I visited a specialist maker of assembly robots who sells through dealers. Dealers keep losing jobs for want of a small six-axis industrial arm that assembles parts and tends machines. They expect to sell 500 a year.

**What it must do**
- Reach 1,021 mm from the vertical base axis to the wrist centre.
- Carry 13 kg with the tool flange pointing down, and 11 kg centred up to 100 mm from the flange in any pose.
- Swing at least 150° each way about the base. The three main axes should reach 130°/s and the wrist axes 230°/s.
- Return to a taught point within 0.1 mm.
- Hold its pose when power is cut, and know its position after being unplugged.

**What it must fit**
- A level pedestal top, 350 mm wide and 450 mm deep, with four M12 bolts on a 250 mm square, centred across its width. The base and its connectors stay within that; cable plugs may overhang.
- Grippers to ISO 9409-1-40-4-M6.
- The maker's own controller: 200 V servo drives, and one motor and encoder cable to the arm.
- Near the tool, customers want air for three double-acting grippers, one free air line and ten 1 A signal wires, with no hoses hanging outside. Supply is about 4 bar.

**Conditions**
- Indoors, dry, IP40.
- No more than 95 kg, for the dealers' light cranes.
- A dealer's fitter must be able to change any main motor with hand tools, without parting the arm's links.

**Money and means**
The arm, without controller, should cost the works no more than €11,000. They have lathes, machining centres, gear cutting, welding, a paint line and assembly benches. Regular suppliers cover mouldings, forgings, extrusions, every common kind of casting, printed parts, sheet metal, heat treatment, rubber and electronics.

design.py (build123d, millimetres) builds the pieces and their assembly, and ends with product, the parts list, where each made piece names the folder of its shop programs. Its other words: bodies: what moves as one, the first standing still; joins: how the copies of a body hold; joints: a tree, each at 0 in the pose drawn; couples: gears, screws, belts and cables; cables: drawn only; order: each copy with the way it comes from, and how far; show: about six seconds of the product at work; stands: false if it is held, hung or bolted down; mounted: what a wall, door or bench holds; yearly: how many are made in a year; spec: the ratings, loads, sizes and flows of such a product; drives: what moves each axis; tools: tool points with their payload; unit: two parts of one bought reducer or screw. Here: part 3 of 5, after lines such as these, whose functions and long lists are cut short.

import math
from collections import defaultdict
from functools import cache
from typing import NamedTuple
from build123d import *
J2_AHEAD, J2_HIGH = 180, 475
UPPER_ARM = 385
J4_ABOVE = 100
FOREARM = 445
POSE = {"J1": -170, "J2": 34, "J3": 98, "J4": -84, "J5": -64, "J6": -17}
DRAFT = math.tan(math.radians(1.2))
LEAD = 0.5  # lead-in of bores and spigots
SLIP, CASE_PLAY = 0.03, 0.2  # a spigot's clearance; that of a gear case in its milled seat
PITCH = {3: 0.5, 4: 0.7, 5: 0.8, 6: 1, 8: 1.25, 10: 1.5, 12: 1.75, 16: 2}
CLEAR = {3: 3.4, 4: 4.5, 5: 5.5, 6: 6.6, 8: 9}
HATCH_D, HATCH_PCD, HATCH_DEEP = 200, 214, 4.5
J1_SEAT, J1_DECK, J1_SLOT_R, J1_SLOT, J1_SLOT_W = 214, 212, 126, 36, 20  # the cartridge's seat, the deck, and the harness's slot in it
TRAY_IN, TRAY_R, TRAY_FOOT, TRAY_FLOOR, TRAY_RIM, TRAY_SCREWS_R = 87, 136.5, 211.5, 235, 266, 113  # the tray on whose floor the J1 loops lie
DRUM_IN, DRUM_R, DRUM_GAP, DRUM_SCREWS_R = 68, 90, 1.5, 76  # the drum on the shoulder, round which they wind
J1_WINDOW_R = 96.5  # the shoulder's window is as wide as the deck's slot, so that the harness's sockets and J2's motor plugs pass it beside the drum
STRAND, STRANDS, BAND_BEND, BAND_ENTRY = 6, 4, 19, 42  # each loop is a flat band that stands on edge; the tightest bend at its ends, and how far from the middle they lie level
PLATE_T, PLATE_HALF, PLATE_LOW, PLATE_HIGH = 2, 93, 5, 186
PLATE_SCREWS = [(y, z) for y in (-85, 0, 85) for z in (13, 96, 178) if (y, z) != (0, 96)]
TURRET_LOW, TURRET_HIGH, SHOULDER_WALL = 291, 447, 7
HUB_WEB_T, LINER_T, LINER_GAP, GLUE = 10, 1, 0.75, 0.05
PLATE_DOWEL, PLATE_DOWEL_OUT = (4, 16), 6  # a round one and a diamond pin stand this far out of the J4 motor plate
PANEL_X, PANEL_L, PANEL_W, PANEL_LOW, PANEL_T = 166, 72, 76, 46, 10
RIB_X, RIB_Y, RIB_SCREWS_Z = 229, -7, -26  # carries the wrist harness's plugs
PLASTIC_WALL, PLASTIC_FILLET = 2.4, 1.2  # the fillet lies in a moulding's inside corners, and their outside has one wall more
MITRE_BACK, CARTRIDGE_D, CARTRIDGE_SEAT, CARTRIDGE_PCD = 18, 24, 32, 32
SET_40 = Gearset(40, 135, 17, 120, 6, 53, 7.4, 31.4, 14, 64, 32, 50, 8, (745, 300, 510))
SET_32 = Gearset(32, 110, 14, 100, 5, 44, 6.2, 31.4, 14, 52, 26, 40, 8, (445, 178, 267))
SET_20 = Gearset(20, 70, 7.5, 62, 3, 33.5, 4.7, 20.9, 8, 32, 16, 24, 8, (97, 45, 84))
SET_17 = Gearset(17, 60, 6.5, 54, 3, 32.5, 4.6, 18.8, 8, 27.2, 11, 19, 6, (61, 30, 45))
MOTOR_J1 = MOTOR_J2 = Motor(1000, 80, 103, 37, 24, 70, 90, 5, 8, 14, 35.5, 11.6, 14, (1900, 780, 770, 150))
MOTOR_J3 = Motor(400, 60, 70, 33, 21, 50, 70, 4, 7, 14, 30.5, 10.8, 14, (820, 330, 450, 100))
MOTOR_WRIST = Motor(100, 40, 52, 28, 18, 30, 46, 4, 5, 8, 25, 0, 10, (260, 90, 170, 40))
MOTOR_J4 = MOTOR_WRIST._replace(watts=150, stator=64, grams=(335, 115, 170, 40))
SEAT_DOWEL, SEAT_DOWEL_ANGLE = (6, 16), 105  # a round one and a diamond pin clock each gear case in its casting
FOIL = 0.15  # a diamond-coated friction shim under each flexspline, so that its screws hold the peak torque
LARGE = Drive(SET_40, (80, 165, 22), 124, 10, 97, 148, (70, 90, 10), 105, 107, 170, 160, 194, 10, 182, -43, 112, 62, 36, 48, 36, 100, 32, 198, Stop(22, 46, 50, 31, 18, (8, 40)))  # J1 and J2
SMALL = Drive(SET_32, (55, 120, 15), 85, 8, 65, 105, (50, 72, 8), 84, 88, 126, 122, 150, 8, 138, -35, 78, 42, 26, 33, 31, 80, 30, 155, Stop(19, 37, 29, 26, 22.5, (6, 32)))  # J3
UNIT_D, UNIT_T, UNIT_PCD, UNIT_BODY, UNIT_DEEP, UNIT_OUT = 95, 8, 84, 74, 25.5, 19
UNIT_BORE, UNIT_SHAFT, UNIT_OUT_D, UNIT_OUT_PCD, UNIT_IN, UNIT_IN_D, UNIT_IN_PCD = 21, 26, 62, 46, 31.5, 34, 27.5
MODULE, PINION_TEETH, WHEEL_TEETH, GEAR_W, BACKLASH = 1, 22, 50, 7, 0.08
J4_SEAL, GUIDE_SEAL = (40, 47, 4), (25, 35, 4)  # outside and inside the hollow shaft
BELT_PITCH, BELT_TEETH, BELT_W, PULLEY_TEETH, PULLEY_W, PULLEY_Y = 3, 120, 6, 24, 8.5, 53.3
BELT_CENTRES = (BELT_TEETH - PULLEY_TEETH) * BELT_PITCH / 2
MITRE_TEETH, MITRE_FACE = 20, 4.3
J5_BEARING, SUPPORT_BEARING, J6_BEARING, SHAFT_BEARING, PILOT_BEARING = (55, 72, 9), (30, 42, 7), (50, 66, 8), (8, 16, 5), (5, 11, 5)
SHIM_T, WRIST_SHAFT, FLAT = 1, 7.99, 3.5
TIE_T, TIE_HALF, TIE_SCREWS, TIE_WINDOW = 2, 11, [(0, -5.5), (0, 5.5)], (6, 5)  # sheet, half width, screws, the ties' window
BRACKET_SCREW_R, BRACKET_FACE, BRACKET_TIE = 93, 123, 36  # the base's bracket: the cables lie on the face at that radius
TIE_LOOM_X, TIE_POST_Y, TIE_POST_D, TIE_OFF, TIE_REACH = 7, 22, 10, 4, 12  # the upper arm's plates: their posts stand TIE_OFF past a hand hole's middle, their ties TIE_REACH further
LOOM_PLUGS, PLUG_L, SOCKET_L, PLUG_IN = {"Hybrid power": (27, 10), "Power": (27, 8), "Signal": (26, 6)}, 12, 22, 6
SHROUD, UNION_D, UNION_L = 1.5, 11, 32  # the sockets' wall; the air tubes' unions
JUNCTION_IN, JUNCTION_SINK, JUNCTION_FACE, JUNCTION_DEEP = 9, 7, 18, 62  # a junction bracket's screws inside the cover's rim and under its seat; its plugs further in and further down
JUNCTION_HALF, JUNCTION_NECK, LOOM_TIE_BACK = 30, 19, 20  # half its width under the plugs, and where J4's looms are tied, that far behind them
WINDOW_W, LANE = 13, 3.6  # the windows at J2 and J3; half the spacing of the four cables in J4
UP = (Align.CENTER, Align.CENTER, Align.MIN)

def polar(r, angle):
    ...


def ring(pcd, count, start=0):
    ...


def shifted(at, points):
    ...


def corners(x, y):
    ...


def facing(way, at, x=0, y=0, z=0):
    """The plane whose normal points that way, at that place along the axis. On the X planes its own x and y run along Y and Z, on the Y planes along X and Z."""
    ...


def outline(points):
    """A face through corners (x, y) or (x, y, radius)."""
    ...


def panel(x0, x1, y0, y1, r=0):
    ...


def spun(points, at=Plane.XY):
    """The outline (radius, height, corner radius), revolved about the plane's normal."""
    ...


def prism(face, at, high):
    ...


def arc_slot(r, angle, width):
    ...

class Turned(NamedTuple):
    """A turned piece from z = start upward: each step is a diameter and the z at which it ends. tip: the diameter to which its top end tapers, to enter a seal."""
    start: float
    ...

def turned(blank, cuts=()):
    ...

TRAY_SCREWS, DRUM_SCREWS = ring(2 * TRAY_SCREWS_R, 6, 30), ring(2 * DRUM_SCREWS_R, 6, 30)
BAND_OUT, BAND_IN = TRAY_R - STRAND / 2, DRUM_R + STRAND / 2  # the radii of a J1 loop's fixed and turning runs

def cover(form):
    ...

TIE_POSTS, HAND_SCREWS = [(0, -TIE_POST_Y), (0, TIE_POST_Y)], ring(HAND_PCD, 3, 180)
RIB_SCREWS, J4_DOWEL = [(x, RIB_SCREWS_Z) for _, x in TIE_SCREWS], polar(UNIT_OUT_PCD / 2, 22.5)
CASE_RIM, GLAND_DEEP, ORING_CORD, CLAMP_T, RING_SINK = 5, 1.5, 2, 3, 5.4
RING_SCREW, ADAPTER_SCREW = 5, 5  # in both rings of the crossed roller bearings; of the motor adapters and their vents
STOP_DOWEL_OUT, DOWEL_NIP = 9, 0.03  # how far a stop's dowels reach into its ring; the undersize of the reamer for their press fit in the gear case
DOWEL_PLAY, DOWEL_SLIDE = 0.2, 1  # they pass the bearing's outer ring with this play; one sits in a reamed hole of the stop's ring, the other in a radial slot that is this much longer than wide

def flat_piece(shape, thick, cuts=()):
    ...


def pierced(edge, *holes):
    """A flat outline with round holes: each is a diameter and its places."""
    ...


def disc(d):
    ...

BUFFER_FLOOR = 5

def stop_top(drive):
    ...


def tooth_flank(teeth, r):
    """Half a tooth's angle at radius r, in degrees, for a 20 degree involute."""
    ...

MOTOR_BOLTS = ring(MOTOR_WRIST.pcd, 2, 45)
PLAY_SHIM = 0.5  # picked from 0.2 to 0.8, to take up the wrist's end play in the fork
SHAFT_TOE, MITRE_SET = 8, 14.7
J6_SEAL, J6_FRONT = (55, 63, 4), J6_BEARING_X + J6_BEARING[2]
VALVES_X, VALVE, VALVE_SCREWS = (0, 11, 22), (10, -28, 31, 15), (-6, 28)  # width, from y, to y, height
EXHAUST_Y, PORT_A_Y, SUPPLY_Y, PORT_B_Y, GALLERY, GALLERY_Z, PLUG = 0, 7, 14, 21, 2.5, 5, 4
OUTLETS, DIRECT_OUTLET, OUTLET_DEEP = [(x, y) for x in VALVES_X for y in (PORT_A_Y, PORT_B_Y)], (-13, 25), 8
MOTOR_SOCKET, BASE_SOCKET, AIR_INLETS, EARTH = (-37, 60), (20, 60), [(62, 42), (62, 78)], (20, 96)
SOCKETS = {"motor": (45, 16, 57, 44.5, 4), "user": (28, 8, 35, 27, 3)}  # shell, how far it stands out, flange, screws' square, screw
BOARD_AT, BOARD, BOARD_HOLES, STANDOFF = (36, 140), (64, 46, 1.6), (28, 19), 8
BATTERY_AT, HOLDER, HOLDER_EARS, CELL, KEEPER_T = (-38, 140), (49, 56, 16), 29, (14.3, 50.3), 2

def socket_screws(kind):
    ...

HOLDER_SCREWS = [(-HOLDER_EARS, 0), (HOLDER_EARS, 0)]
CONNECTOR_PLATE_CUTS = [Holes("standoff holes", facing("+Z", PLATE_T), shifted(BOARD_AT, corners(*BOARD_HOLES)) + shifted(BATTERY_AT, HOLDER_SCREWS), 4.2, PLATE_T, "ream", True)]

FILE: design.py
def connector_plate_flat():
    return pierced(panel(-PLATE_HALF, PLATE_HALF, PLATE_LOW, PLATE_HIGH, 5), (CLEAR[4], [*PLATE_SCREWS, EARTH, *shifted(MOTOR_SOCKET, socket_screws("motor"))]),
                   (CLEAR[3], shifted(BASE_SOCKET, socket_screws("user"))), (43, [MOTOR_SOCKET]), (25, [BASE_SOCKET]), (16.5, AIR_INLETS))


def make_connector_plate():
    return flat_piece(connector_plate_flat(), PLATE_T, CONNECTOR_PLATE_CUTS)


def bottom_plate_flat():
    return pierced(disc(HATCH_PCD + 12), (CLEAR[4], ring(HATCH_PCD, 4, 45)))


def make_bottom_plate():
    return flat_piece(bottom_plate_flat(), PLATE_T)


def battery_keeper_flat():
    return pierced(panel(-HOLDER_EARS - 5, HOLDER_EARS + 5, -10, 10, 4), (CLEAR[3], HOLDER_SCREWS))


def make_battery_keeper():
    return flat_piece(battery_keeper_flat(), KEEPER_T)


def make_backup_board():
    return flat_piece(pierced(panel(-BOARD[0] / 2, BOARD[0] / 2, -BOARD[1] / 2, BOARD[1] / 2), (3.2, corners(*BOARD_HOLES))), BOARD[2])


# ---------------------------------------------------------------- What holds the harness

BEND_ALLOWANCE = math.pi / 2 * (1 + 0.38) * TIE_T
WINDOW_GRIP_T, SQUEEZE = 8, 1


def tie_window(x, y=0):
    return panel(x - TIE_WINDOW[0] / 2, x + TIE_WINDOW[0] / 2, y - TIE_WINDOW[1] / 2, y + TIE_WINDOW[1] / 2, 0.5)


class Bracket(NamedTuple):
    """A foot on z = 0 with two screws, and a leg that reaches down; the bend's inner radius is the sheet's thickness."""
    screws: float
    face: float  # x of the leg's outer face
    edge: list  # of the leg: (depth, half width, corner radius)
    windows: list = []  # their depths

    @property
    def bend(self):
        return self.face - 2 * TIE_T

    def foot(self, end):
        return pierced(outline([(self.screws - 6, -TIE_HALF, 3), (end, -TIE_HALF), (end, TIE_HALF), (self.screws - 6, TIE_HALF, 3)]), (CLEAR[4], shifted((self.screws, 0), TIE_SCREWS)))

    def leg(self, start):
        edge = [(start, TIE_HALF, 0), *[(start + deep - TIE_T, half, r) for deep, half, r in self.edge]]
        with BuildSketch() as leg:
            add(outline([*[(x, -y, r) for x, y, r in edge], *edge[::-1]]))
            for deep in self.windows:
                add(tie_window(start + deep - TIE_T), mode=Mode.SUBTRACT)
        return leg.sketch.face()

    def flat(self):
        with BuildSketch() as flat:
            add(self.foot(self.bend + BEND_ALLOWANCE))
            add(self.leg(self.bend + BEND_ALLOWANCE))
        return flat.sketch.face()


HARNESS_BRACKET = Bracket(BRACKET_SCREW_R, BRACKET_FACE, [(BRACKET_TIE + 8, TIE_HALF, 3)], [BRACKET_TIE])
# Plugs and tube unions lie on the side that looks away from the motor; their tie lies in a waist.
JUNCTION_BRACKET = Bracket(0, JUNCTION_FACE + TIE_T, [(12, TIE_HALF, 3), *[(JUNCTION_DEEP + along, half, r) for along, half, r in (
    (-LOOM_TIE_BACK - 6, JUNCTION_NECK, 3), (-SOCKET_L / 2, JUNCTION_NECK, 2), (-SOCKET_L / 2, JUNCTION_HALF + 2, 2), (-4, JUNCTION_HALF + 2, 0.5), (-4, JUNCTION_HALF, 0.5),
    (4, JUNCTION_HALF, 0.5), (4, JUNCTION_HALF + 2, 0.5), (SOCKET_L / 2, JUNCTION_HALF + 2, 2))]])


def make_bracket(sizes):
    with BuildPart() as bracket:
        extrude(sizes.foot(sizes.bend), TIE_T)
        revolve(facing("+X", sizes.bend) * panel(-TIE_HALF, TIE_HALF, 0, TIE_T), Axis((sizes.bend, 0, -TIE_T), (0, 1, 0)), 90)
        add(prism(sizes.leg(TIE_T), Plane((sizes.face - TIE_T, 0, 0), x_dir=(0, 0, -1), z_dir=(1, 0, 0)), TIE_T))
    return bracket.part


def tie_plate_flat():
    """It bridges two posts, with room behind for the ties; tied or bare, it passes the hand hole."""
    edge = [(-5, TIE_POST_Y + 5, 3), (5, TIE_POST_Y + 5, 3), (TIE_REACH + 6.5, TIE_HALF + 8, 3)]
    with BuildSketch() as flat:
        add(pierced(outline([*[(x, -y, r) for x, y, r in edge], *edge[::-1]]), (CLEAR[4], TIE_POSTS)))
        add([tie_window(TIE_REACH, k * (TIE_HALF - 0.5 + TIE_WINDOW[1] / 2)) for k in (-1, 0, 1)], mode=Mode.SUBTRACT)
    return flat.sketch.face()


def make_tie_plate():
    return flat_piece(tie_plate_flat(), TIE_T)


def grip_flat(blank, r, cables):
    """Rubber that fills a window and is squeezed onto pairs of cables: (diameter, distance from the middle). The knife slit that lets them in is left out"""
    with BuildSketch() as flat:
        add(blank)
        add(arc_slot(r, math.degrees(2 * max(along for _, along in cables) / r), 4), mode=Mode.SUBTRACT)
        for d, along in cables:
            with Locations(*[polar(r, side * math.degrees(along / r)) for side in (-1, 1)]):
                Circle(d / 2, mode=Mode.SUBTRACT)
    return flat.sketch.face()


def window_grip_flat(drive):
    loom = 13 if drive is LARGE else 12
    return grip_flat(arc_slot(drive.loop_r, drive.window, WINDOW_W + SQUEEZE), drive.loop_r, [(8, loom), (6, loom - 8)])


def make_window_grip(drive):
    return flat_piece(window_grip_flat(drive), WINDOW_GRIP_T)


def strand_bend(layer):
    return BAND_BEND + layer * STRAND


def band_grip_flat():
    return grip_flat(arc_slot(J1_WINDOW_R, LARGE.window, J1_SLOT_W + SQUEEZE), BAND_IN, [(STRAND, BAND_ENTRY - strand_bend(layer)) for layer in range(STRANDS)])


def make_band_grip():
    return flat_piece(band_grip_flat(), WINDOW_GRIP_T)


PLUG_PLATE_HALF, TONGUE, WIDE_TONGUE, PLUG_TIE_X, LOOM_TIE_X = 19, 4, 15.5, 14.5, -15


def plug_plate_flat():
    """Its x runs toward the elbow. The looms are tied to the narrow tongue, and the plugs to the wide one."""
    half, wide, foot = PLUG_PLATE_HALF, WIDE_TONGUE, RIB_SCREWS_Z - 6
    edge = [(TIE_HALF, foot, 3), (TIE_HALF, -TONGUE, 1), (half, -TONGUE, 1), (half, TONGUE, 1), (TIE_HALF, TONGUE, 1), (TIE_HALF, wide, 3), (-half, wide, 2), (-half, -wide, 2), (-TIE_HALF, -wide, 1), (-TIE_HALF, foot, 3)]
    return pierced(outline(edge), (CLEAR[4], RIB_SCREWS))


def make_plug_plate():
    return flat_piece(plug_plate_flat(), TIE_T)


def liner(drive):
    """Outer radius and height of the sleeve in the barrel, which carries the loops over the running gap and on into the hub."""
    return drive.seat_d / 2 - GLUE, -drive.link_face - 4


def guard(drive):
    """The same of the sleeve round the stop, which goes on from the gear case and keeps the loops out."""
    return drive.case_d / 2, drive.bearing[2] - 4 + stop_top(drive)


SLEEVE_ARC = 359.5


def make_sleeve(r, high):
    with BuildPart() as sleeve:
        with BuildSketch(Plane.XZ):
            add(panel(r - LINER_T, r, 0, high))
        revolve(axis=Axis.Z, revolution_arc=SLEEVE_ARC)
    return sleeve.part


def gutter(inner, wall, deep):
    """A moulded ring with a wall and a floor, and the core's form. It stands on its rim, floor up; wall is the inner radius at the floor."""
    top, lean = deep + PLASTIC_WALL, deep * DRAFT
    outside = spun([(0, 0), (wall + PLASTIC_WALL + lean, 0), (wall + PLASTIC_WALL, top, PLASTIC_WALL + 1), (inner, top), (inner, deep), (0, deep)])
    return outside, spun([(0, -1), (wall + lean, -1), (wall + lean, 0), (wall, deep, 1), (0, deep)])


@cache
def cable_tray_form():
    """It stands over the cartridge's bolts on hollow legs, whose screws lie far under its floor; the floor is open over the harness's slot."""
    deep, tall = TRAY_RIM - TRAY_FLOOR, TRAY_RIM - TRAY_FOOT
    outside, core = gutter(TRAY_IN, TRAY_R, deep)
    legs = lambda d, low, high: [Solid.make_cone(d / 2 + (high - low) * DRAFT, d / 2, high - low, Plane((x, y, low))) for x, y in TRAY_SCREWS]
    opening = outline([(0, 0), *[polar(2 * TRAY_R, 180 + side * J1_SLOT / 2) for side in (-1, 1)]]) & pierced(disc(2 * TRAY_R - 3), (2 * J1_SLOT_R - J1_SLOT_W, [(0, 0)]))
    pins = [Solid.make_cylinder(CLEAR[4] / 2, tall + 1, Plane((x, y, -1))) for x, y in TRAY_SCREWS]
    return outside.fuse(*legs(12.4, deep + 1, tall)).cut(prism(opening.face(), Plane.XY.offset(deep), 5)), [core, *legs(8.4, deep - 1, tall - PLASTIC_WALL), *pins]


DRUM_RIM = TRAY_FLOOR + DRUM_GAP


@cache
def cable_drum_form():
    """It hangs by its floor from the shoulder's underside, round the output bearing and the gear case."""
    tall = TURRET_LOW - DRUM_RIM
    outside, core = gutter(DRUM_IN, DRUM_R - PLASTIC_WALL - (tall - PLASTIC_WALL) * DRAFT, tall - PLASTIC_WALL)
    return outside, [core, *[Solid.make_cylinder(CLEAR[3] / 2, tall + 1, Plane((x, y, -1))) for x, y in DRUM_SCREWS]]


def make_cable_tray():
    return cover(cable_tray_form())


def make_cable_drum():
    return cover(cable_drum_form())


# ---------------------------------------------------------------- Bought units

def tube(d, bore, low, high, edge=0.0):
    return turned(Turned(low, [(d, high)], [(bore, high)] if bore else [], edge))


def make_dowel(d, length):
    return tube(d, 0, 0, length, LEAD)


def make_diamond_pin(d, length, head):
    """The head, at the top, bears only on two lands, toward +y and -y; its x points to the round dowel."""
    with BuildPart() as pin:
        add(turned(Turned(0, [(d + DOWEL_NIP, length - head - LEAD), (0.8 * d, length - head + LEAD), (d, length)])))  # the shank with its interference, a relief, the head
        with BuildSketch(Plane.XY.offset(length - head)):
            Circle(d)
            Polygon((0.35 * d, 0), (0, 0.75 * d), (-0.35 * d, 0), (0, -0.75 * d), align=None, mode=Mode.SUBTRACT)
        extrude(amount=head, mode=Mode.SUBTRACT)
    return pin.part


def make_circular_spline(gears):
    with BuildPart() as spline:
        add(tube(gears.d, 1.002 * gears.pitch_d, 0, gears.width, 0.5))  # the fine teeth are drawn smooth
        with PolarLocations(gears.pcd / 2, 12):
            Hole(max(CLEAR[gears.screw], 3.5) / 2)
    return spline.part


def make_flexspline(gears):
    r, t, low, boss, bore = 0.4965 * gears.pitch_d, 0.012 * gears.pitch_d, gears.cup_end, gears.boss_d / 2, gears.boss_bore / 2
    with BuildPart() as cup:
        with BuildSketch(Plane.XZ):
            Polygon((bore + 0.3, low), (boss, low), (boss, low + t / 2), (r - 4 * t, low + t / 2), (r - t / 2, low + 4 * t), (r - t / 2, -t), (r, 0), (r, gears.width - 0.2), (r - 1.5 * t, gears.width - 0.2), (r - 1.5 * t, low + 4.5 * t),
                    (r - 4.5 * t, low + 1.5 * t), (boss, low + 1.5 * t), (boss, gears.boss_top), (bore + 0.3, gears.boss_top), (bore, gears.boss_top - 0.3), (bore, low + 0.3), align=None)
        revolve(axis=Axis.Z)
        with PolarLocations(gears.boss_pcd / 2, gears.boss_holes):
            Hole(max(CLEAR[gears.screw], 3.5) / 2)
    return cup.part


KEY_W, KEY_OVER = 5, 2  # DIN 6885 key of a 14 mm shaft


def make_wave_generator(gears):
    top, race = gears.width + gears.hub_over, 0.41 * gears.pitch_d
    with BuildPart() as plug:
        add(turned(Turned(0, [(0.95 * gears.pitch_d, gears.width - 0.3), (gears.hub_d, top)], [(gears.bore, top)], 0.3)))
        add(tube(2.07 * race, 1.93 * race, 0.7 * gears.width, gears.width), mode=Mode.SUBTRACT)  # between the races of its thin bearing
        if gears.bore > 8:
            Box(gears.bore / 2 + KEY_OVER + 0.3, KEY_W, top, align=(Align.MIN, Align.CENTER, Align.MIN), mode=Mode.SUBTRACT)
        elif gears is SET_20:  # for a set screw
            add(Solid.make_cylinder(1.5, gears.hub_d, facing("+X", 0, z=top - gears.hub_over / 2)), mode=Mode.SUBTRACT)
        else:  # a flat in the bore
            with Locations((FLAT + 0.03, 0, 0)):
                Box(2, 6, top - 1.5, align=(Align.MIN, Align.CENTER, Align.MIN))
    return plug.part


def make_roller_ring(size, rollers, outer, pcd=0, holes=0, dowels=None):
    """One ring of a crossed roller bearing; the rollers are a ridge on the inner one. A bolted outer ring is counterbored from z = 0; dowels: the diameter and places of those that pass it."""
    (bore, od, wide), p, h = size, rollers / 2, 0.28 * size[2]
    if outer:
        points = [(p + 0.25, 0), (od / 2 - 0.5, 0), (od / 2, 0.5), (od / 2, wide - 0.5), (od / 2 - 0.5, wide), (p + 0.25, wide), (p + 0.25, wide / 2 + h), (p + 0.25 + h, wide / 2), (p + 0.25, wide / 2 - h)]
    else:
        points = [(bore / 2, 0.5), (bore / 2 + 0.5, 0), (p - 0.25, 0), (p - 0.25, wide / 2 - h), (p, wide / 2 - h), (p + h, wide / 2), (p, wide / 2 + h), (p - 0.25, wide / 2 + h), (p - 0.25, wide), (bore / 2 + 0.5, wide), (bore / 2, wide - 0.5)]
    with BuildPart() as race:
        add(spun(points))
        if holes:
            with PolarLocations(pcd / 2, holes):
                Hole((CLEAR[RING_SCREW] if outer else RING_SCREW) / 2)
                if outer:
                    Cylinder(4.75, RING_SINK, align=UP, mode=Mode.SUBTRACT)
        if dowels:
            with Locations(*dowels[1]):
                Hole((dowels[0] + DOWEL_PLAY) / 2)
    return race.part


def make_ball_ring(size, outer):
    """One ring of a sealed ball bearing; balls and seals go with the outer one."""
    (bore, od, wide), c = size, 0.3
    r, big, split, seal = bore / 2, od / 2, bore / 2 + 0.16 * (od - bore), od / 2 - 0.16 * (od - bore)
    track = [(0, 0.3 * wide), (-0.06 * (od - bore), wide / 2), (0, 0.7 * wide)]
    with BuildPart() as race:
        if outer:
            add(spun([(split + 0.05, c), (seal, c), (seal, 0), (big - c, 0), (big, c), (big, wide - c), (big - c, wide), (seal, wide), (seal, wide - c), (split + 0.05, wide - c), *[(split + 0.05 + u, z) for u, z in track[::-1]]]))
        else:
            add(spun([(r, c), (r + c, 0), (split, 0), *[(split + u, z) for u, z in track], (split, wide), (r + c, wide), (r, wide - c)]))
    return race.part


def make_shaft_seal(size):
    """Its lip opens toward +z, the grease side."""
    r, h, w = size[0] / 2, (size[1] - size[0]) / 2, size[2]
    shape = [(0.93, 0), (1, 0.1), (1, 0.9), (0.93, 1), (0.76, 1), (0.72, 0.28), (0.34, 0.28), (0.3, 0.56), (0.36, 0.88), (0.23, 0.95), (0, 0.72), (0.2, 0.28), (0.22, 0)]
    with BuildPart() as seal:
        add(spun([(r + a * h, b * w) for a, b in shape]))
    return seal.part


def make_o_ring(bore):
    with BuildPart() as cord:
        Torus((bore + ORING_CORD) / 2, ORING_CORD / 2)
    return cord.part


def motor_body(motor):
    """The square frame, its corners cut back for the screws."""
    with BuildSketch() as body:
        Rectangle(motor.frame, motor.frame)
        across_corners = motor.pcd - HEAD[motor.screw][0] - 1.4
        Rectangle(across_corners, across_corners, rotation=45, mode=Mode.INTERSECT)
    return body.sketch.face()


def plug_z(motor, encoder):
    return motor.stator + motor.brake + motor.encoder / 2 if encoder else round(0.62 * motor.stator)


def motor_plug(motor, encoder):
    """A socket with its keyed, latched plug; the loom goes in and on from it."""
    at, w = facing("+X", 0.4 * motor.frame, z=plug_z(motor, encoder)), motor.plug
    return [prism(panel(-0.62 * w, 0.62 * w, -0.5 * w, 0.5 * w, 1), at, 0.1 * motor.frame + 2), prism(panel(-0.75 * w, 0.75 * w, -0.65 * w, 0.65 * w, 1.5), at.offset(0.1 * motor.frame + 1), w - 1)]


def make_motor_stator(motor):
    half, neck = motor.frame / 2, motor.shaft + 3.4 * bool(motor.shoulder) + 0.4
    with BuildPart() as stator:
        extrude(panel(-half, half, -half, half, 0.1 * half), motor.flange)
        with Locations(*(MOTOR_BOLTS if motor.frame == MOTOR_WRIST.frame else ring(motor.pcd, 4, 45))):
            Hole(CLEAR[motor.screw] / 2)
        extrude(motor_body(motor), motor.stator)
        add(tube(motor.spigot - SLIP, 0, -2.5, 1, 0.4))
        add(motor_plug(motor, False))
        add(turned(Turned(-3, [(neck, 9), (0.5 * motor.frame + 1, motor.stator - 7), (8.4, motor.stator + 1)], edge=0)), mode=Mode.SUBTRACT)
    return stator.part


def make_motor_rotor(motor):
    steps = [(motor.shaft - 0.01, -motor.shoulder), (motor.shaft + 3.4, 9.5)] if motor.shoulder else [(motor.shaft - 0.01, 9.5)]
    with BuildPart() as rotor:
        add(turned(Turned(-motor.shaft_l, [*steps, (0.5 * motor.frame, motor.stator - 7.5), (8, motor.stator + motor.brake + 8)], edge=0.3)))
        if motor.shoulder:  # its key, and the thread in its end
            with Locations((0, 0, 2 - motor.shaft_l)):
                Box(motor.shaft / 2 + KEY_OVER, KEY_W - 0.03, 16, align=(Align.MIN, Align.CENTER, Align.MIN))
            with Locations((0, 0, -motor.shaft_l)):
                Cylinder(3, 15, align=UP, mode=Mode.SUBTRACT)
        else:
            with Locations((FLAT, 0, -motor.shaft_l)):
                Box(2, 8, 20, align=(Align.MIN, Align.CENTER, Align.MIN), mode=Mode.SUBTRACT)
    return rotor.part


def make_motor_brake(motor):
    with BuildPart() as brake:
        extrude(Pos(0, 0, motor.stator) * motor_body(motor), motor.brake)
        Cylinder(4.2, 2 * motor.stator, align=UP, mode=Mode.SUBTRACT)
    return brake.part


def make_motor_encoder(motor):
    low = motor.stator + motor.brake
    with BuildPart() as encoder:
        add(spun([(4.2, low), (0.45 * motor.frame, low), (0.44 * motor.frame, low + motor.encoder, 3), (0, low + motor.encoder), (0, low + 9), (4.2, low + 9)]))
        add(motor_plug(motor, True))
    return encoder.part


def make_j4_unit_housing():
    with BuildPart() as housing:
        add(turned(Turned(-UNIT_DEEP, [(UNIT_BODY - SLIP, 0), (UNIT_D, UNIT_T), (UNIT_BODY, UNIT_OUT - 4)], [(UNIT_SHAFT + 0.9, 2), (UNIT_OUT_D + 0.9, UNIT_OUT - 4)])))
        with PolarLocations(UNIT_PCD / 2, 12, 15):
            Hole(1.75)
    return housing.part


def make_j4_unit_output():
    with BuildPart() as output:
        add(tube(UNIT_OUT_D - SLIP, UNIT_SHAFT + 0.9, 2.3, UNIT_OUT, 0.5))
        with Locations((0, 0, UNIT_OUT)):
            with Locations(*ring(UNIT_OUT_PCD, 8), J4_DOWEL):
                Hole(2, 7)
    return output.part


def make_j4_unit_input():
    with BuildPart() as shaft:
        add(turned(Turned(-UNIT_IN, [(UNIT_IN_D - SLIP, -UNIT_DEEP - 0.4), (UNIT_SHAFT, UNIT_OUT + 1)], [(UNIT_BORE, UNIT_OUT + 1)], 0.4)))
        with Locations((0, 0, -UNIT_IN)):
            with PolarLocations(UNIT_IN_PCD / 2, 6):
                Cylinder(1.5, 5, align=UP, mode=Mode.SUBTRACT)
    return shaft.part


PULLEY_R, BELT_LAND, BELT_BACK, BELT_TOOTH = PULLEY_TEETH * BELT_PITCH / (2 * math.pi), 0.38, 0.8, 0.85


def make_pulley():
    with BuildPart() as pulley:
        with BuildSketch():
            Circle(PULLEY_R - BELT_LAND)
            with PolarLocations(PULLEY_R - BELT_LAND - 0.3, PULLEY_TEETH, 180 / PULLEY_TEETH):
                Circle(BELT_TOOTH + 0.15, mode=Mode.SUBTRACT)
        extrude(amount=PULLEY_W)
        with Locations((0, 0, 0), (0, 0, PULLEY_W - 1)):
            Cylinder(13, 1, align=UP)
        Hole(4)
        add(Solid.make_cylinder(1.5, 14, facing("+X", 0, z=PULLEY_W / 2)), mode=Mode.SUBTRACT)
    return pulley.part


def make_belt():
    """Round pulleys at the origin and on +x."""
    r, count = PULLEY_R - BELT_LAND - 0.3, round(BELT_CENTRES / BELT_PITCH)
    runs = [((k + 0.5) * BELT_PITCH, y) for k in range(count) for y in (-r, r)]
    wraps = [(x + BELT_CENTRES * (x > 0), y) for x, y in ring(2 * r, PULLEY_TEETH, 180 / PULLEY_TEETH)]
    with BuildPart() as belt:
        with BuildSketch():
            with Locations((BELT_CENTRES / 2, 0)):
                SlotCenterToCenter(BELT_CENTRES, 2 * (PULLEY_R + BELT_BACK))
                SlotCenterToCenter(BELT_CENTRES, 2 * (PULLEY_R - BELT_LAND), mode=Mode.SUBTRACT)
            with Locations(*runs, *wraps):
                Circle(BELT_TOOTH)
        extrude(amount=BELT_W)
    return belt.part


def make_mitre_gear():
    """Module 1; the apex of its pitch cone is the origin."""
    r, s = MODULE * MITRE_TEETH / 2, math.sqrt(0.5)
    toe, spur = 1 - MITRE_FACE * s / r, MITRE_TEETH / s
    heel = lambda h: (r + h * s, r - h * s)  # radius and z, h above the pitch cone on the back cone
    flank = [(h, (r / s + h) * math.radians(tooth_flank(spur, r / s + h)) - 0.03) for h in (-1.6, -0.7, 0, 0.5, 0.95)]
    tooth = [Vector(heel(h)[0], side * w, heel(h)[1]) for side in (1, -1) for h, w in flank[::side]]
    root = heel(-1.3)
    with BuildPart() as gear:
        add(spun([(4, root[1] * toe), (root[0] * toe, root[1] * toe), (root[0] + 0.01, root[1] + 0.01), (8, root[1] + 0.9), (8, MITRE_BACK - 0.4), (7.6, MITRE_BACK), (4, MITRE_BACK)]))
        one = Solid.make_loft([Wire.make_polygon([p * k for p in tooth]) for k in (toe + 0.01, 0.995)], True)
        add([one.rotate(Axis.Z, 360 * k / MITRE_TEETH) for k in range(MITRE_TEETH)])
        add(Solid.make_cylinder(1.5, 9, facing("+X", 0, z=MITRE_SET)), mode=Mode.SUBTRACT)
    return gear.part


HEAD = {3: (5.5, 3, 2.5), 4: (7, 4, 3), 5: (8.5, 5, 4), 6: (10, 6, 5), 8: (13, 8, 6), 12: (18, 12, 10)}  # ISO 4762: across, high, key
BUTTON_HEAD = {3: (5.7, 1.65, 2), 4: (7.6, 2.2, 2.5)}  # ISO 7380


def make_screw(d, length, kind="Screw"):
    r, tip = d / 2, 0.12 * d
    shank = [(0, -length), (r - tip, -length), (r, tip - length), (r, 0)]
    wide, high, key = {"Screw": HEAD, "Button screw": BUTTON_HEAD, "Set screw": {3: (3, 0, 1.5), 4: (4, 0, 2)}}[kind][d]
    head = {"Screw": [(wide / 2, 0), (wide / 2, 0.9 * high), (0.45 * wide, high)], "Button screw": [(wide / 2, 0), (wide / 2, 0.15 * high), (0.41 * wide, 0.6 * high), (0.26 * wide, high)], "Set screw": []}[kind]
    with BuildPart() as screw:
        add(spun([*shank, *head, (0, high)]))
        with BuildSketch(Plane.XY.offset(high)):
            RegularPolygon(key / 2, 6, major_radius=False)
        extrude(amount=-(0.55 * high or 1.5), mode=Mode.SUBTRACT)
    return screw.part


NUT = {3: (5.5, 2.4, 4), 4: (7, 3.2, 5)}  # across flats, high as ISO 4032, high as ISO 10511


def make_nut(d, locking=True):
    flats, plain, high = NUT[d]
    with BuildPart() as nut:
        with BuildSketch():
            RegularPolygon(flats / 2, 6, major_radius=False)
        extrude(amount=plain)
        if locking:
            Cylinder(0.47 * flats, high, align=UP)
        Hole(d / 2)
    return nut.part


TERMINAL_T, TERMINAL_TUBE, TERMINAL_END = 1.6, 4.2, 14


def make_ring_terminal():
    with BuildPart() as lug:
        extrude(pierced(outline([(-4, -4, 3.9), (4, -4), (8, -1.2), (8, 1.2), (4, 4), (-4, 4, 3.9)]), (4.3, [(0, 0)])), TERMINAL_T)
        add(turned(Turned(7, [(TERMINAL_TUBE, TERMINAL_END)], [(0, 8), (2.6, TERMINAL_END)], 0)).moved(facing("+X", 0, z=TERMINAL_TUBE / 2 + 0.05).location))
    return lug.part


STRAP_W, STRAP_T = 3.6, 1.1


def wrapped(faces, grow):
    """The way of a taut strap round the faces' corners and rounds, that far outside them."""
    pegs = [(e.arc_center.X, e.arc_center.Y, e.radius + grow) if e.geom_type == GeomType.CIRCLE else ((e @ 0).X, (e @ 0).Y, grow) for face in faces for e in face.edges()]
    touched = [max(pegs, key=lambda peg: peg[0] * x + peg[1] * y + peg[2]) for x, y in ring(2, 360, 0.5)]
    pegs = [peg for peg, after in zip(touched, touched[1:] + touched[:1]) if peg != after]
    pairs = list(zip(pegs, pegs[1:] + pegs[:1]))
    leave = [math.degrees(math.atan2(b[1] - a[1], b[0] - a[0]) - math.acos((a[2] - b[2]) / math.dist(a[:2], b[:2]))) for a, b in pairs]
    at, edges = lambda peg, angle: shifted(peg, [polar(peg[2], angle)])[0], []
    for (a, b), arrive, angle in zip(pairs, leave[-1:] + leave, leave):
        edges += [Edge.make_three_point_arc(at(a, arrive), at(a, arrive + (angle - arrive) % 360 / 2), at(a, angle)), Edge.make_line(at(a, angle), at(b, angle))]
    return Wire(edges)


def make_cable_tie(bundle, head, turn=0):
    """Drawn closed round the faces of the bundle; its head stands at that point of their hull, and looks down unless it is turned."""
    with BuildPart() as tie:
        extrude(Face(wrapped(bundle, STRAP_T), [wrapped(bundle, 0.03)]), STRAP_W / 2, both=True)
        with Locations(Pos(*head) * Rot(0, 0, turn) * Pos(0, -3)):
            Box(6, 4.4, 6.2)
    return tie.part


def rounds(*circles):
    return [Pos(x, y) * disc(d) for x, y, d in circles]


def make_j1_tie():
    return make_cable_tie([panel(TIE_WINDOW[1] / 2, TIE_HALF, -TIE_T, 0), *rounds((6, 3.5, 6), (16, 2.5, 10))], (6.5, -TIE_T))


def make_arm_tie():
    return make_cable_tie([panel(TIE_WINDOW[1] / 2, TIE_HALF - 0.5, -TIE_T, 0), *rounds((TIE_LOOM_X, 4, 8), (TIE_LOOM_X, 11, 6))], (TIE_LOOM_X + 4, 4), 90)


def socket_section(kind):
    wide, thick = LOOM_PLUGS[kind]
    return panel(-wide / 2 - SHROUD, wide / 2 + SHROUD, 0, thick + 2 * SHROUD, 1)


# On a junction bracket the two sockets lie side by side on y = 0, and a tube union on each.
JUNCTION_SEATS = {kind: side * (LOOM_PLUGS[kind][0] / 2 + SHROUD) for kind, side in (("Hybrid power", 1), ("Signal", -1))}
UNION_SPOTS = [(side * (UNION_D / 2 + 0.1), LOOM_PLUGS[kind][1] + 2 * SHROUD + UNION_D / 2) for kind, side in (("Hybrid power", 1), ("Signal", -1))]


def make_junction_tie():
    sockets = [Pos(x, 0) * socket_section(kind) for kind, x in JUNCTION_SEATS.items()]
    return make_cable_tie([panel(-JUNCTION_HALF, JUNCTION_HALF, -TIE_T, 0), *sockets, *rounds(*[(x, y, UNION_D) for x, y in UNION_SPOTS])], (JUNCTION_HALF, 4), 90)


def make_elbow_loom_tie():
    return make_cable_tie([panel(-JUNCTION_NECK, JUNCTION_NECK, -TIE_T, 0), *rounds(*[(x, 3, 6) for x in JUNCTION_SEATS.values()])], (0, -TIE_T))


PLATE_SEATS = {"Power": Pos(0, TIE_T), "Signal": Rot(0, 0, 180)}  # on the two faces of the plug plate


def make_forearm_plug_tie():
    return make_cable_tie([panel(-WIDE_TONGUE, WIDE_TONGUE, 0, TIE_T), *[seat * socket_section(kind) for kind, seat in PLATE_SEATS.items()]], (0, -LOOM_PLUGS["Signal"][1] - 2 * SHROUD))


def make_forearm_loom_tie():
    return make_cable_tie([panel(-TONGUE, TONGUE, 0, TIE_T), *[seat * Pos(0, 3) * disc(6) for seat in PLATE_SEATS.values()]], (0, -6))


def plug_section(kind, play=0.0):
    """One corner is cut off, as its key."""
    x, low, high = LOOM_PLUGS[kind][0] / 2 + play, SHROUD - play, SHROUD + LOOM_PLUGS[kind][1] + play
    return outline([(-x, low), (x, low), (x, high - 2), (x - 2, high), (-x, high)])


def make_loom_socket(kind):
    """It lies on y = 0; its wires leave at z = 0."""
    with BuildPart() as socket:
        extrude(socket_section(kind), SOCKET_L)
        extrude(Pos(0, 0, SOCKET_L - PLUG_IN) * plug_section(kind, 0.05), PLUG_IN, mode=Mode.SUBTRACT)
    return socket.part


def make_loom_plug(kind):
    with BuildPart() as plug:
        extrude(Pos(0, 0, SOCKET_L - PLUG_IN) * plug_section(kind), PLUG_L)
    return plug.part


def make_tube_union():
    return turned(Turned(0, [(UNION_D - 2, 2), (UNION_D, UNION_L - 2), (UNION_D - 2, UNION_L)], [(6.1, UNION_L / 2 - 1), (4, UNION_L / 2 + 1), (6.1, UNION_L)], 0.3))


def make_buffer(stop):
    with BuildPart() as block:
        extrude(panel(-stop.high / 2, stop.high / 2, -stop.wide / 2, stop.wide / 2, 1), stop.long)
        with Locations((0, 0, stop.long)):
            CounterBoreHole(CLEAR[4] / 2, 4, stop.long - BUFFER_FLOOR)
    return block.part


def make_grease_nipple():
    """DIN 71412 A, M6."""
    with BuildPart() as nipple:
        with BuildSketch():
            RegularPolygon(3.5, 6, major_radius=False)
        extrude(amount=3)
        add(spun([(0, -5.5), (2.4, -5.5), (3, -4.9), (3, 3), (2.2, 5.5), (3.25, 7.5, 1), (2, 10.5), (0, 10.5)]))
        Hole(1)
    return nipple.part


def make_eye_bolt():
    """DIN 580 M10."""
    with BuildPart() as bolt:
        add(spun([(0, -17), (4.1, -17), (5, -16.1), (5, 0), (12.5, 0), (12.5, 3.6), (2.8, 8), (0, 8)]))
        with Locations(Location((0, 0, 22.5), (90, 0, 0))):
            Torus(17.5, 5)
    return bolt.part


def make_valve():
    """It hangs under z = 0; both coils are at its -y end."""
    wide, y0, y1, high = VALVE
    with BuildPart() as valve:
        extrude(panel(-wide / 2, wide / 2, -11, y1, 0.5), -high)
        extrude(Pos(0, 0, -1) * panel(-wide / 2 + 0.3, wide / 2 - 0.3, y0, -10, 1.5), 1 - high)
        with Locations(*[(0, y) for y in VALVE_SCREWS]):
            Hole(1.6)
        with Locations(*[(0, y) for y in (EXHAUST_Y, PORT_A_Y, SUPPLY_Y, PORT_B_Y)]):
            Hole(1, 6)
    return valve.part


def make_outlet(tube_d):
    """A push-in cartridge; z = 0 is the panel's top."""
    d = tube_d + 4
    return turned(Turned(-OUTLET_DEEP + 3 * (tube_d > 4), [(d + 0.06, 0), (d + 1, 1.5), (d - 2, 3), (d + 1, 4.5)], [(GALLERY + 0.5, -4), (tube_d + 0.1, 4.5)], 0.3))


INLET_HIGH = 14


def make_inlet():
    with BuildPart() as fitting:
        add(turned(Turned(-4, [(5, 0), (9, INLET_HIGH - 2), (7.5, INLET_HIGH - 1), (9.6, INLET_HIGH)], [(GALLERY, 2), (6.1, INLET_HIGH)], 0.3)))
    return fitting.part


def make_bulkhead_union():
    """G1/4 outside, a 6 mm tube inside; z = 0 is the plate's outer face."""
    with BuildPart() as union:
        with BuildSketch():
            RegularPolygon(9.5, 6, major_radius=False)
        extrude(amount=12)
        add(turned(Turned(-18, [(12, -12), (16, 0)])))
        add(turned(Turned(-19, [(6.1, -4), (4, 2), (13.16, 13)], edge=0)), mode=Mode.SUBTRACT)
    return union.part


def make_union_nut():
    with BuildPart() as nut:
        with BuildSketch():
            RegularPolygon(9.5, 6, major_radius=False)
            Circle(8, mode=Mode.SUBTRACT)
        extrude(amount=5)
    return nut.part


SOCKET_FLANGE, SOCKET_BACK = 3, 20


def make_base_socket(kind):
    """A round socket on a square flange, with a key in its shell; z = 0 is the plate's outer face."""
    shell, high, flange, _, screw = SOCKETS[kind]
    with BuildPart() as socket:
        extrude(pierced(panel(-flange / 2, flange / 2, -flange / 2, flange / 2, 4), (CLEAR[screw], socket_screws(kind))), SOCKET_FLANGE)
        add(turned(Turned(-SOCKET_BACK, [(shell - 4, 1), (shell, high)], [(0, 4), (shell - 5, high)])))
        with Locations((0, shell / 2 - 2.5, 4)):
            Box(2.5, 3, high - 5, align=UP)
        with Locations(*[(x, y, 4) for x, y in ring(0.6 * shell, 12, 15) + ring(0.28 * shell, 6)]):
            Cylinder(0.7, high - 6, align=UP)
    return socket.part


USER_SOCKET_BACK = PANEL_T + 4


def make_user_socket():
    return turned(Turned(-USER_SOCKET_BACK, [(13, -PANEL_T), (16, 0), (26, 3), (22, 13)], [(0, 5), (17, 13)]))


def make_dust_cap():
    with BuildPart() as cap:
        add(spun([(11, 3), (14.5, 3), (14.5, 16, 2), (0, 16), (0, 13.5), (11, 13.5)]))
        with PolarLocations(15.2, 12):
            Cylinder(1.2, 40, mode=Mode.SUBTRACT)
    return cap.part


CELL_BAY, CELLS_X = 14.6, (-15.6, 0, 15.6)  # IEC R6


def cell_places():
    return [facing("+Y", -CELL[1] / 2, x=x, z=HOLDER[2] - CELL_BAY + CELL[0] / 2).location for x in CELLS_X]


def make_cell():
    return turned(Turned(0, [(CELL[0], CELL[1] - 1.2), (5.1, CELL[1])], edge=0.4))


def make_battery_holder():
    with BuildPart() as holder:
        Box(*HOLDER, align=UP)
        extrude(panel(-HOLDER_EARS - 4, HOLDER_EARS + 4, -4, 4, 3.9), HOLDER[2])
        with Locations(*[(x, 0, HOLDER[2] - CELL_BAY) for x in CELLS_X]):
            Box(CELL_BAY, CELL[1], CELL_BAY, align=UP, mode=Mode.SUBTRACT)
        with Locations(*HOLDER_SCREWS):
            Hole(CLEAR[4] / 2)
    return holder.part


SHOULDER = Rot(0, 0, POSE["J1"])
ARM = SHOULDER * Pos(J2_AHEAD, 0, J2_HIGH) * Rot(0, POSE["J2"], 0)
ELBOW = ARM * Pos(0, 0, UPPER_ARM) * Rot(0, POSE["J3"] - 90, 0)
TUBE = ELBOW * Pos(0, 0, J4_ABOVE)
FORE = TUBE * Rot(POSE["J4"], 0, 0)
WRIST = FORE * Pos(FOREARM, 0, 0) * Rot(0, POSE["J5"], 0)
TOOL = WRIST * Rot(POSE["J6"], 0, 0)


def spot(frame, *point):
    return [round(v, 4) for v in (frame * Pos(*point)).position]


def heading(frame, *way):
    return [round(v, 7) for v in ((frame * Pos(*way)).position - frame.position).normalized()]


# ---------------------------------------------------------------- The pieces

WHITE, BLUE = "#ecebe8 paint", "#2c3f8f paint"
CAST, ALLOY, STEEL, SHEET = "aluminium A356", "aluminium 6061-T6", "steel C45", "steel DC01"
PIECES, PLACES, BODIES, JOINS, ORDER = {}, defaultdict(list), defaultdict(list), [], [[]]


def made(name, material, finish):
    PIECES[name] = {"folder": name.lower().replace(" ", "_"), "material": material, "finish": finish}


def bought(name, sold_as, material, finish, grams, threads=(), **more):
    PIECES[name] = {"bought": sold_as, "material": material, "finish": finish, "grams": grams, **({"threads": list(threads)} if threads else {}), **more}


def thread(d, start, end, male=False, pitch=None):
    return {"male": male, "d": d, "pitch": pitch or PITCH[d], "from": list(start), "to": list(end)}


def tapped(d, points, start, end):
    return [thread(d, (x, y, start), (x, y, end)) for x, y in points]


made("Base", CAST, BLUE)
for name in ("Shoulder", "Upper arm", "Elbow", "Forearm", "Wrist housing"):
    made(name, CAST, WHITE)
for name in ("Shoulder cap", "Elbow cover", "Forearm cover"):
    made(name, "ABS", "#ecebe8 plastic")
for name in ("Large cover", "Small cover"):
    made(name, "aluminium 5052-H32", WHITE)
made("Hand hole cover", SHEET, WHITE)
for name in ("Large spline ring", "Small spline ring", "Large motor adapter", "Small motor adapter", "J4 motor plate", "J5 cap", "Cross shaft housing", "J6 cartridge", "User panel"):
    made(name, ALLOY, "aluminium")
for name in ("Large gear case", "Small gear case", "Large output flange", "Small output flange", "Large stop sector", "Small stop sector", "Link ring", "Guide seat",
             "J5 sleeve", "J5 clamp ring", "J5 shaft", "Cross shaft", "J6 shaft", "Flange disc"):
    made(name, STEEL, "steel")
for name in ("J4 shaft", "J4 pinion"):
    made(name, "case-hardening steel 16MnCr5", "steel")
for name in ("Nose", "Nose ring", "Tool flange"):
    made(name, STEEL, "blackened steel")
for name in ("Connector plate", "Bottom plate", "Battery keeper", "Harness bracket", "Junction bracket", "Tie plate", "Plug plate"):
    made(name, SHEET, "zinc steel")
for name in ("Large clamp ring", "Small clamp ring", "Nut ring", "Belt plate"):
    made(name, "structural steel S355", "zinc steel")
for name in ("Band grip", "Large window grip", "Small window grip"):
    made(name, "rubber", "black rubber")
for name in ("Large liner", "Small liner", "Large guard", "Small guard", "Gap ring"):
    made(name, "PET", "white plastic")
for name in ("Cable tray", "Cable drum"):
    made(name, "PP", "white plastic")
made("Fork plug", "TPE", "#ecebe8 plastic")
made("Guide tube", "phenolic laminate", "brown plastic")
made("Guide bush", "acetal (POM)", "white plastic")
made("Backup board", "FR4", "green")

RATIO = {"J1": 100, "J2": 160, "J3": 120, "J4": 50, "J5": 100, "J6": 50}
for joint, gears, rated in (("J1", SET_40, 265), ("J2", SET_40, 294), ("J3", SET_32, 137), ("J5", SET_20, 40), ("J6", SET_17, 16)):
    unit = f"strain wave reducer, cup component set {gears.size}, {RATIO[joint]} to 1, {rated} N m" + {"J5": ", bore 8 with set screw", "J6": ", bore 8 with a flat"}.get(joint, "")
    set_screw = [thread(3, (4, 0, gears.width + gears.hub_over / 2), (gears.hub_d / 2, 0, gears.width + gears.hub_over / 2))] if gears is SET_20 else []
    bought(f"{joint} circular spline", unit, "cast iron", "grey steel", gears.grams[0])
    bought(f"{joint} flexspline", unit, "alloy steel", "bright steel", gears.grams[1])
    bought(f"{joint} wave generator", unit, "bearing steel", "bright steel", gears.grams[2], set_screw)
unit = f"strain wave reducer, closed size 20 with hollow shaft and output spigot, {RATIO['J4']} to 1, 25 N m"
bought("J4 reducer housing", unit, "alloy steel", "grey steel", 938)
bought("J4 reducer output", unit, "bearing steel", "bright steel", 276, tapped(4, ring(UNIT_OUT_PCD, 8), UNIT_OUT, UNIT_OUT - 7))
bought("J4 reducer input", unit, "alloy steel", "bright steel", 90, tapped(3, ring(UNIT_IN_PCD, 6), -UNIT_IN, 5 - UNIT_IN))
for name, motor in (("Large motor", MOTOR_J1), ("Small motor", MOTOR_J3), ("J4 motor", MOTOR_J4), ("Wrist motor", MOTOR_WRIST)):
    unit = f"AC servomotor 200 V {motor.watts} W, {motor.frame} frame, with {'24 V spring brake, ' * bool(motor.brake)}absolute encoder, thermal protector, shaft seal and plugs"
    bought(f"{name} stator", unit, "electrical steel", "black paint", motor.grams[0])
    bought(f"{name} rotor", unit, "steel", "bright steel", motor.grams[1], tapped(6, [(0, 0)], -motor.shaft_l, 15 - motor.shaft_l) * bool(motor.shoulder))
    bought(f"{name} encoder", unit, "PBT", "white plastic", motor.grams[3])
    if motor.brake:
        bought(f"{name} brake", unit, "steel", "dark grey paint", motor.grams[2])
for name, drive, grams in (("Large roller bearing", LARGE, (1479, 1121)), ("Small roller bearing", SMALL, (631, 369))):
    unit = "bolted crossed roller bearing %d x %d x %d, with two dowel holes in its outer ring" % drive.bearing
    bought(f"{name} outer ring", unit, "bearing steel", "ground steel", grams[0])
    bought(f"{name} inner ring", unit, "bearing steel", "ground steel", grams[1], tapped(RING_SCREW, ring(drive.inner_pcd, drive.ring_holes), 0, drive.bearing[2]))
for name, unit, grams in (("J5 bearing", "thin section ball bearing 6811, %d x %d x %d, sealed" % J5_BEARING, (56, 27)),
                          ("Support bearing", "thin section ball bearing %d x %d x %d, sealed" % SUPPORT_BEARING, (17, 9)), ("J6 bearing", "crossed roller bearing %d x %d x %d" % J6_BEARING, (38, 44))):
    bought(f"{name} outer ring", unit, "bearing steel", "ground steel", grams[0])
    bought(f"{name} inner ring", unit, "bearing steel", "ground steel", grams[1])
for name, sold_as in (("Shaft bearing outer ring", "BEARING 688"), ("Shaft bearing inner ring", "BEARING 688"), ("Pilot bearing outer ring", "BEARING 685"), ("Pilot bearing inner ring", "BEARING 685"),
                      ("Large O-ring", f"ORING {LARGE.oring}x{ORING_CORD}"), ("Small O-ring", f"ORING {SMALL.oring}x{ORING_CORD}"), ("Output dowel", "ISO2338 6x12"), ("Plate dowel", "ISO2338 %dx%d" % PLATE_DOWEL),
                      ("Large adapter O-ring", f"ORING {LARGE.motor_way}x{ORING_CORD}"), ("Small adapter O-ring", f"ORING {SMALL.motor_way}x{ORING_CORD}"), ("Seat dowel", "ISO2338 %dx%d" % SEAT_DOWEL),
                      ("J4 dowel", "ISO2338 4x12"), ("J5 dowel", "ISO2338 3x10"), ("Standoff", f"STANDOFF M3x{STANDOFF}"), ("Long standoff", f"STANDOFF M3x{PLATE_T + HOLDER[2]}")):
    PIECES[name] = {"bought": sold_as}
for name, stop, grams in (("Large stop dowel", LARGE.stop, 15.7), ("Small stop dowel", SMALL.stop, 7.1)):
    bought(name, "hardened dowel pin ISO 8734 A, %d m6 x %d" % stop.dowel, "bearing steel", "ground steel", grams)
for name, size, grams in (("Seat diamond pin", SEAT_DOWEL, 2.7), ("Plate diamond pin", PLATE_DOWEL, 1.3)):
    bought(name, "diamond locating pin, straight, hardened and ground, with a press-fit shank, %d x %d" % size, "bearing steel", "ground steel", grams)
for name, size, grams in (("Large shaft seal", LARGE.seal, 40), ("Small shaft seal", SMALL.seal, 26), ("J4 seal", J4_SEAL, 3), ("Guide seal", GUIDE_SEAL, 3), ("Nose seal", J6_SEAL, 3)):
    bought(name, "rotary shaft seal %d x %d x %d, type A, nbr" % size, "rubber", "black rubber", grams)
for name, gears, grams in (("Large", SET_40, 2.5), ("Small", SET_32, 1.6), ("J5", SET_20, 0.6), ("J6", SET_17, 0.5)):
    bought(f"{name} friction shim", f"friction shim for a size {gears.size} flexspline, diamond-coated steel foil {FOIL}", "steel", "grey steel", grams)
bought("Shim", "shim ring 8 x 11 x 1", "steel", "bright steel", 0.35)  # picked from 0.8 to 1.2, to set the mitres' mesh and the shafts' end play
bought("Play shim", f"shim ring 30 x 34 x {PLAY_SHIM}", "steel", "bright steel", 0.8)
bought("Ring terminal", "bare ring terminal 2.5 mm2, M4", "copper, tinned", "tin", 1.2)
for length, names in ((140, ("J1 cable tie", "Arm cable tie", "Forearm plug tie", "Forearm loom tie", "Elbow loom tie")), (200, ("Junction tie",))):
    for name in names:
        bought(name, f"cable tie {STRAP_W} x {length}, nylon, 180 N", "PA66", "white plastic", round(length / 350, 1), flexible=True)
for kind, rating, grams in (("Hybrid power", "hybrid, 3 power poles and earth of 250 V 13 A at 4.2 mm pitch, 18 poles of 250 V 5 A at 2.5 mm pitch", (9, 4)),
                            ("Power", "24 poles with earth, 250 V 5 A", (7, 3)), ("Signal", "36 poles, 50 V 1 A", (5, 2))):
    for part, weight in zip(("socket", "plug"), grams):
        bought(f"{kind} {part}", f"wire-to-wire connector, keyed and latched, {rating}", "PBT", "black plastic", weight)
bought("Tube union", "straight push-in union for 6 mm tube", "PBT", "white plastic", 3)
bought("Link washer", "thick washer DIN 7349 M8, hardened 300 HV", "steel", "blackened steel", 9.1)
bought("Grease nipple", "grease nipple DIN 71412 A, M6", "steel", "zinc steel", 3.1, [thread(6, (0, 0, 0), (0, 0, -5.5), True)])
PIECES.update({"Lock nut M3": {"bought": "ISO10511 M3"}, "Lock nut M4": {"bought": "ISO10511 M4"}, "Nut M4": {"bought": "ISO4032 M4"}})
bought("Large end washer", "large washer DIN 9021 M6", "steel", "zinc steel", 2.8)
bought("Small end washer", "large washer DIN 9021 M3", "steel", "zinc steel", 0.35)
for name, stop, grams in (("Buffer", LARGE.stop, 57), ("Small buffer", SMALL.stop, 23)):
    bought(name, f"urethane buffer block {stop.wide} x {stop.high} x {stop.long}, 95 Shore A, counterbored, with a steel collar for M4", "TPU", "amber plastic", grams)
bought("Eye bolt", "eye bolt DIN580 M10, 230 kg, steel C15E, zinc-plated", "forged steel C15E", "zinc steel", 93, [thread(10, (0, 0, 0), (0, 0, -17), True)])
bought("Pulley", f"timing pulley HTD 3M, {PULLEY_TEETH} teeth, 6 mm belt, bore 8, no hub", "aluminium 6061", "aluminium", 7.5, [thread(3, (4, 0, PULLEY_W / 2), (10, 0, PULLEY_W / 2))])
bought("Belt", f"timing belt round-tooth 3 mm, 6 wide, endless, {BELT_TEETH * BELT_PITCH} long, {BELT_TEETH} teeth", "rubber", "black rubber", 4.7, flexible=True)
bought("Mitre gear", f"mitre gear module 1, {MITRE_TEETH} teeth, bore 8, hardened and lapped", "alloy steel", "dark steel", 14, [thread(3, (4, 0, MITRE_SET), (8, 0, MITRE_SET))])
bought("Valve", "solenoid valve 4/2, double coil, pilot operated, 24 V 0.65 W, base mounted", "aluminium", "light grey plastic", 22)
bought("Outlet", "push-in cartridge for 4 mm tube", "PBT", "white plastic", 1)
bought("Direct outlet", "push-in cartridge for 6 mm tube", "PBT", "white plastic", 1.2)
bought("Inlet", "slim round push-in fitting M5 with hexagon socket, for 6 mm tube", "brass", "nickel", 3.5, [thread(5, (0, 0, 0), (0, 0, -4), True)])
bought("Air union", "bulkhead union G1/4 to 6 mm tube, with nut", "brass", "nickel", 38, [thread(16, (0, 0, 0), (0, 0, -12), True, 1)])
bought("Air union nut", "bulkhead union G1/4 to 6 mm tube, with nut", "brass", "nickel", 4.7, [thread(16, (0, 0, 0), (0, 0, 5), False, 1)])
bought("Motor socket", "round panel connector, size 32, 60 poles with earth, 250 V 23 A", "aluminium", "grey steel", 110)
bought("Base user socket", "round panel connector, size 20, 19 poles, 1 A", "aluminium", "grey steel", 35)
bought("User socket", "round panel connector M16, 10 poles, 1 A", "aluminium", "nickel", 16, [thread(16, (0, 0, 0), (0, 0, -PANEL_T), True), thread(22, (0, 0, 13), (0, 0, 3), True, 1)])
bought("Dust cap", "screw cap M22 x 1 for a round connector", "PVC", "#b0303a plastic", 5, [thread(22, (0, 0, 3), (0, 0, 13), False, 1)])
bought("Cell", "lithium thionyl chloride cell ER14505, size AA, 3.6 V 2.4 Ah, not rechargeable", "steel", "nickel", 18)
bought("Battery holder", "battery holder for 3 lithium cells AA 3.6 V, with leads and plugs", "PP", "black plastic", 13)


# ---------------------------------------------------------------- Where each copy goes, in the order of assembly

# Screws of the drives, stops and pulleys are class 12.9 and go in with thread locker; gallery plugs go in with sealant.
# The links' M8 bolts are tightened to 32 N m, and M3 screws in cast aluminium to 1.6 N m.
# The main motors' faces and the J4 motor plate get liquid gasket. Gear sets and mitres are packed with grease;
# J4's spur pair runs in a sealed chamber, which is filled through its nipple with the vent screw out.
# J1 to J3 are regreased likewise: from the nipple in the output flange through the cup and the wave generator to the vent screw beside the motor.

FLIP = Rot(180, 0, 0)


def lift(z):
    return Pos(0, 0, z)


def spots(frame, points, z=0, flip=False):
    return [frame * Pos(x, y, z) * (FLIP if flip else Pos()) for x, y in points]


def copy(piece, body, place):
    PLACES[piece].append(place)
    BODIES[body].append(f"{piece}-{len(PLACES[piece])}")
    return BODIES[body][-1]


def step(names, frame, way=1, travel=60):
    """They come along the frame's z, from above or with way = -1 from below."""
    ORDER[-1].append({"put": names, **({"from": heading(frame, 0, 0, way), "travel": travel} if ORDER[-1] else {})})
    return names


def round_about(frame, *legs):
    """The last step's way out is not straight: it has these legs in the frame."""
    ORDER[-1][-1] = {"put": ORDER[-1][-1]["put"], "path": [[round(v, 4) for v in (frame * Pos(*leg)).position - frame.position] for leg in legs]}


def put(piece, body, places, way=1, travel=60):
    places = places if isinstance(places, list) else [places]
    names = step([copy(piece, body, place) for place in places], places[0], way, travel)
    return names if len(names) > 1 else names[0]


class aside:
    """What is put within is built on the bench, and then goes in as one."""

    def __init__(self, name, frame, way=1, travel=60):
        self.name, self.way_in = name, (frame, way, travel)

    def __enter__(self):
        ORDER.append([])

    def __exit__(self, *_):
        steps = ORDER.pop()
        first = not ORDER[-1]
        ORDER[-1].append({"group": self.name, "steps": steps})
        ORDER[-1].append({"put": ["@" + self.name], **({} if first else {"from": heading(self.way_in[0], 0, 0, self.way_in[1]), "travel": self.way_in[2]})})


def screws(d, length, body, places, kind="Screw", past=10):
    name, standard = f"{kind} M{d}x{length}", {"Screw": "ISO4762", "Button screw": "ISO7380", "Set screw": "ISO4026"}[kind]
    PIECES[name] = {"bought": f"{standard} M{d}x{length}", "finish": "stainless steel" if kind == "Button screw" else "blackened steel"}
    return put(name, body, places, 1, length + past)


def dowel_pair(kind, body, frame, points, z, pressed_into):
    """A round dowel and a diamond pin, whose lands lie across the line between them."""
    (x, y), (u, v) = points
    JOINS.append([put(f"{kind} dowel", body, frame * Pos(x, y, z), 1, 20), pressed_into, "press"])
    JOINS.append([put(f"{kind} diamond pin", body, frame * Pos(u, v, z) * Rot(0, 0, math.degrees(math.atan2(y - v, x - u))), 1, 20), pressed_into, "press"])


def set_screw(body, frame, z, length=4):
    return screws(3, length, body, frame * facing("+X", FLAT + length, z=z).location, "Set screw")


def bearing(name, outer_body, inner_body, place, way=1, travel=40):
    return step([copy(f"{name} outer ring", outer_body, place), copy(f"{name} inner ring", inner_body, place)], place, way, travel)


def servo(name, motor, body, rotor_body, place, spin=0):
    parts = [copy(f"{name} {part}", body, place) for part in ("stator", "brake", "encoder") if motor.brake or part != "brake"]
    rotor = copy(f"{name} rotor", rotor_body, place * Rot(0, 0, spin))
    step([*parts, rotor], place, 1, motor.shaft_l + 20)
    return [parts[0], rotor]


MOTORS = {}
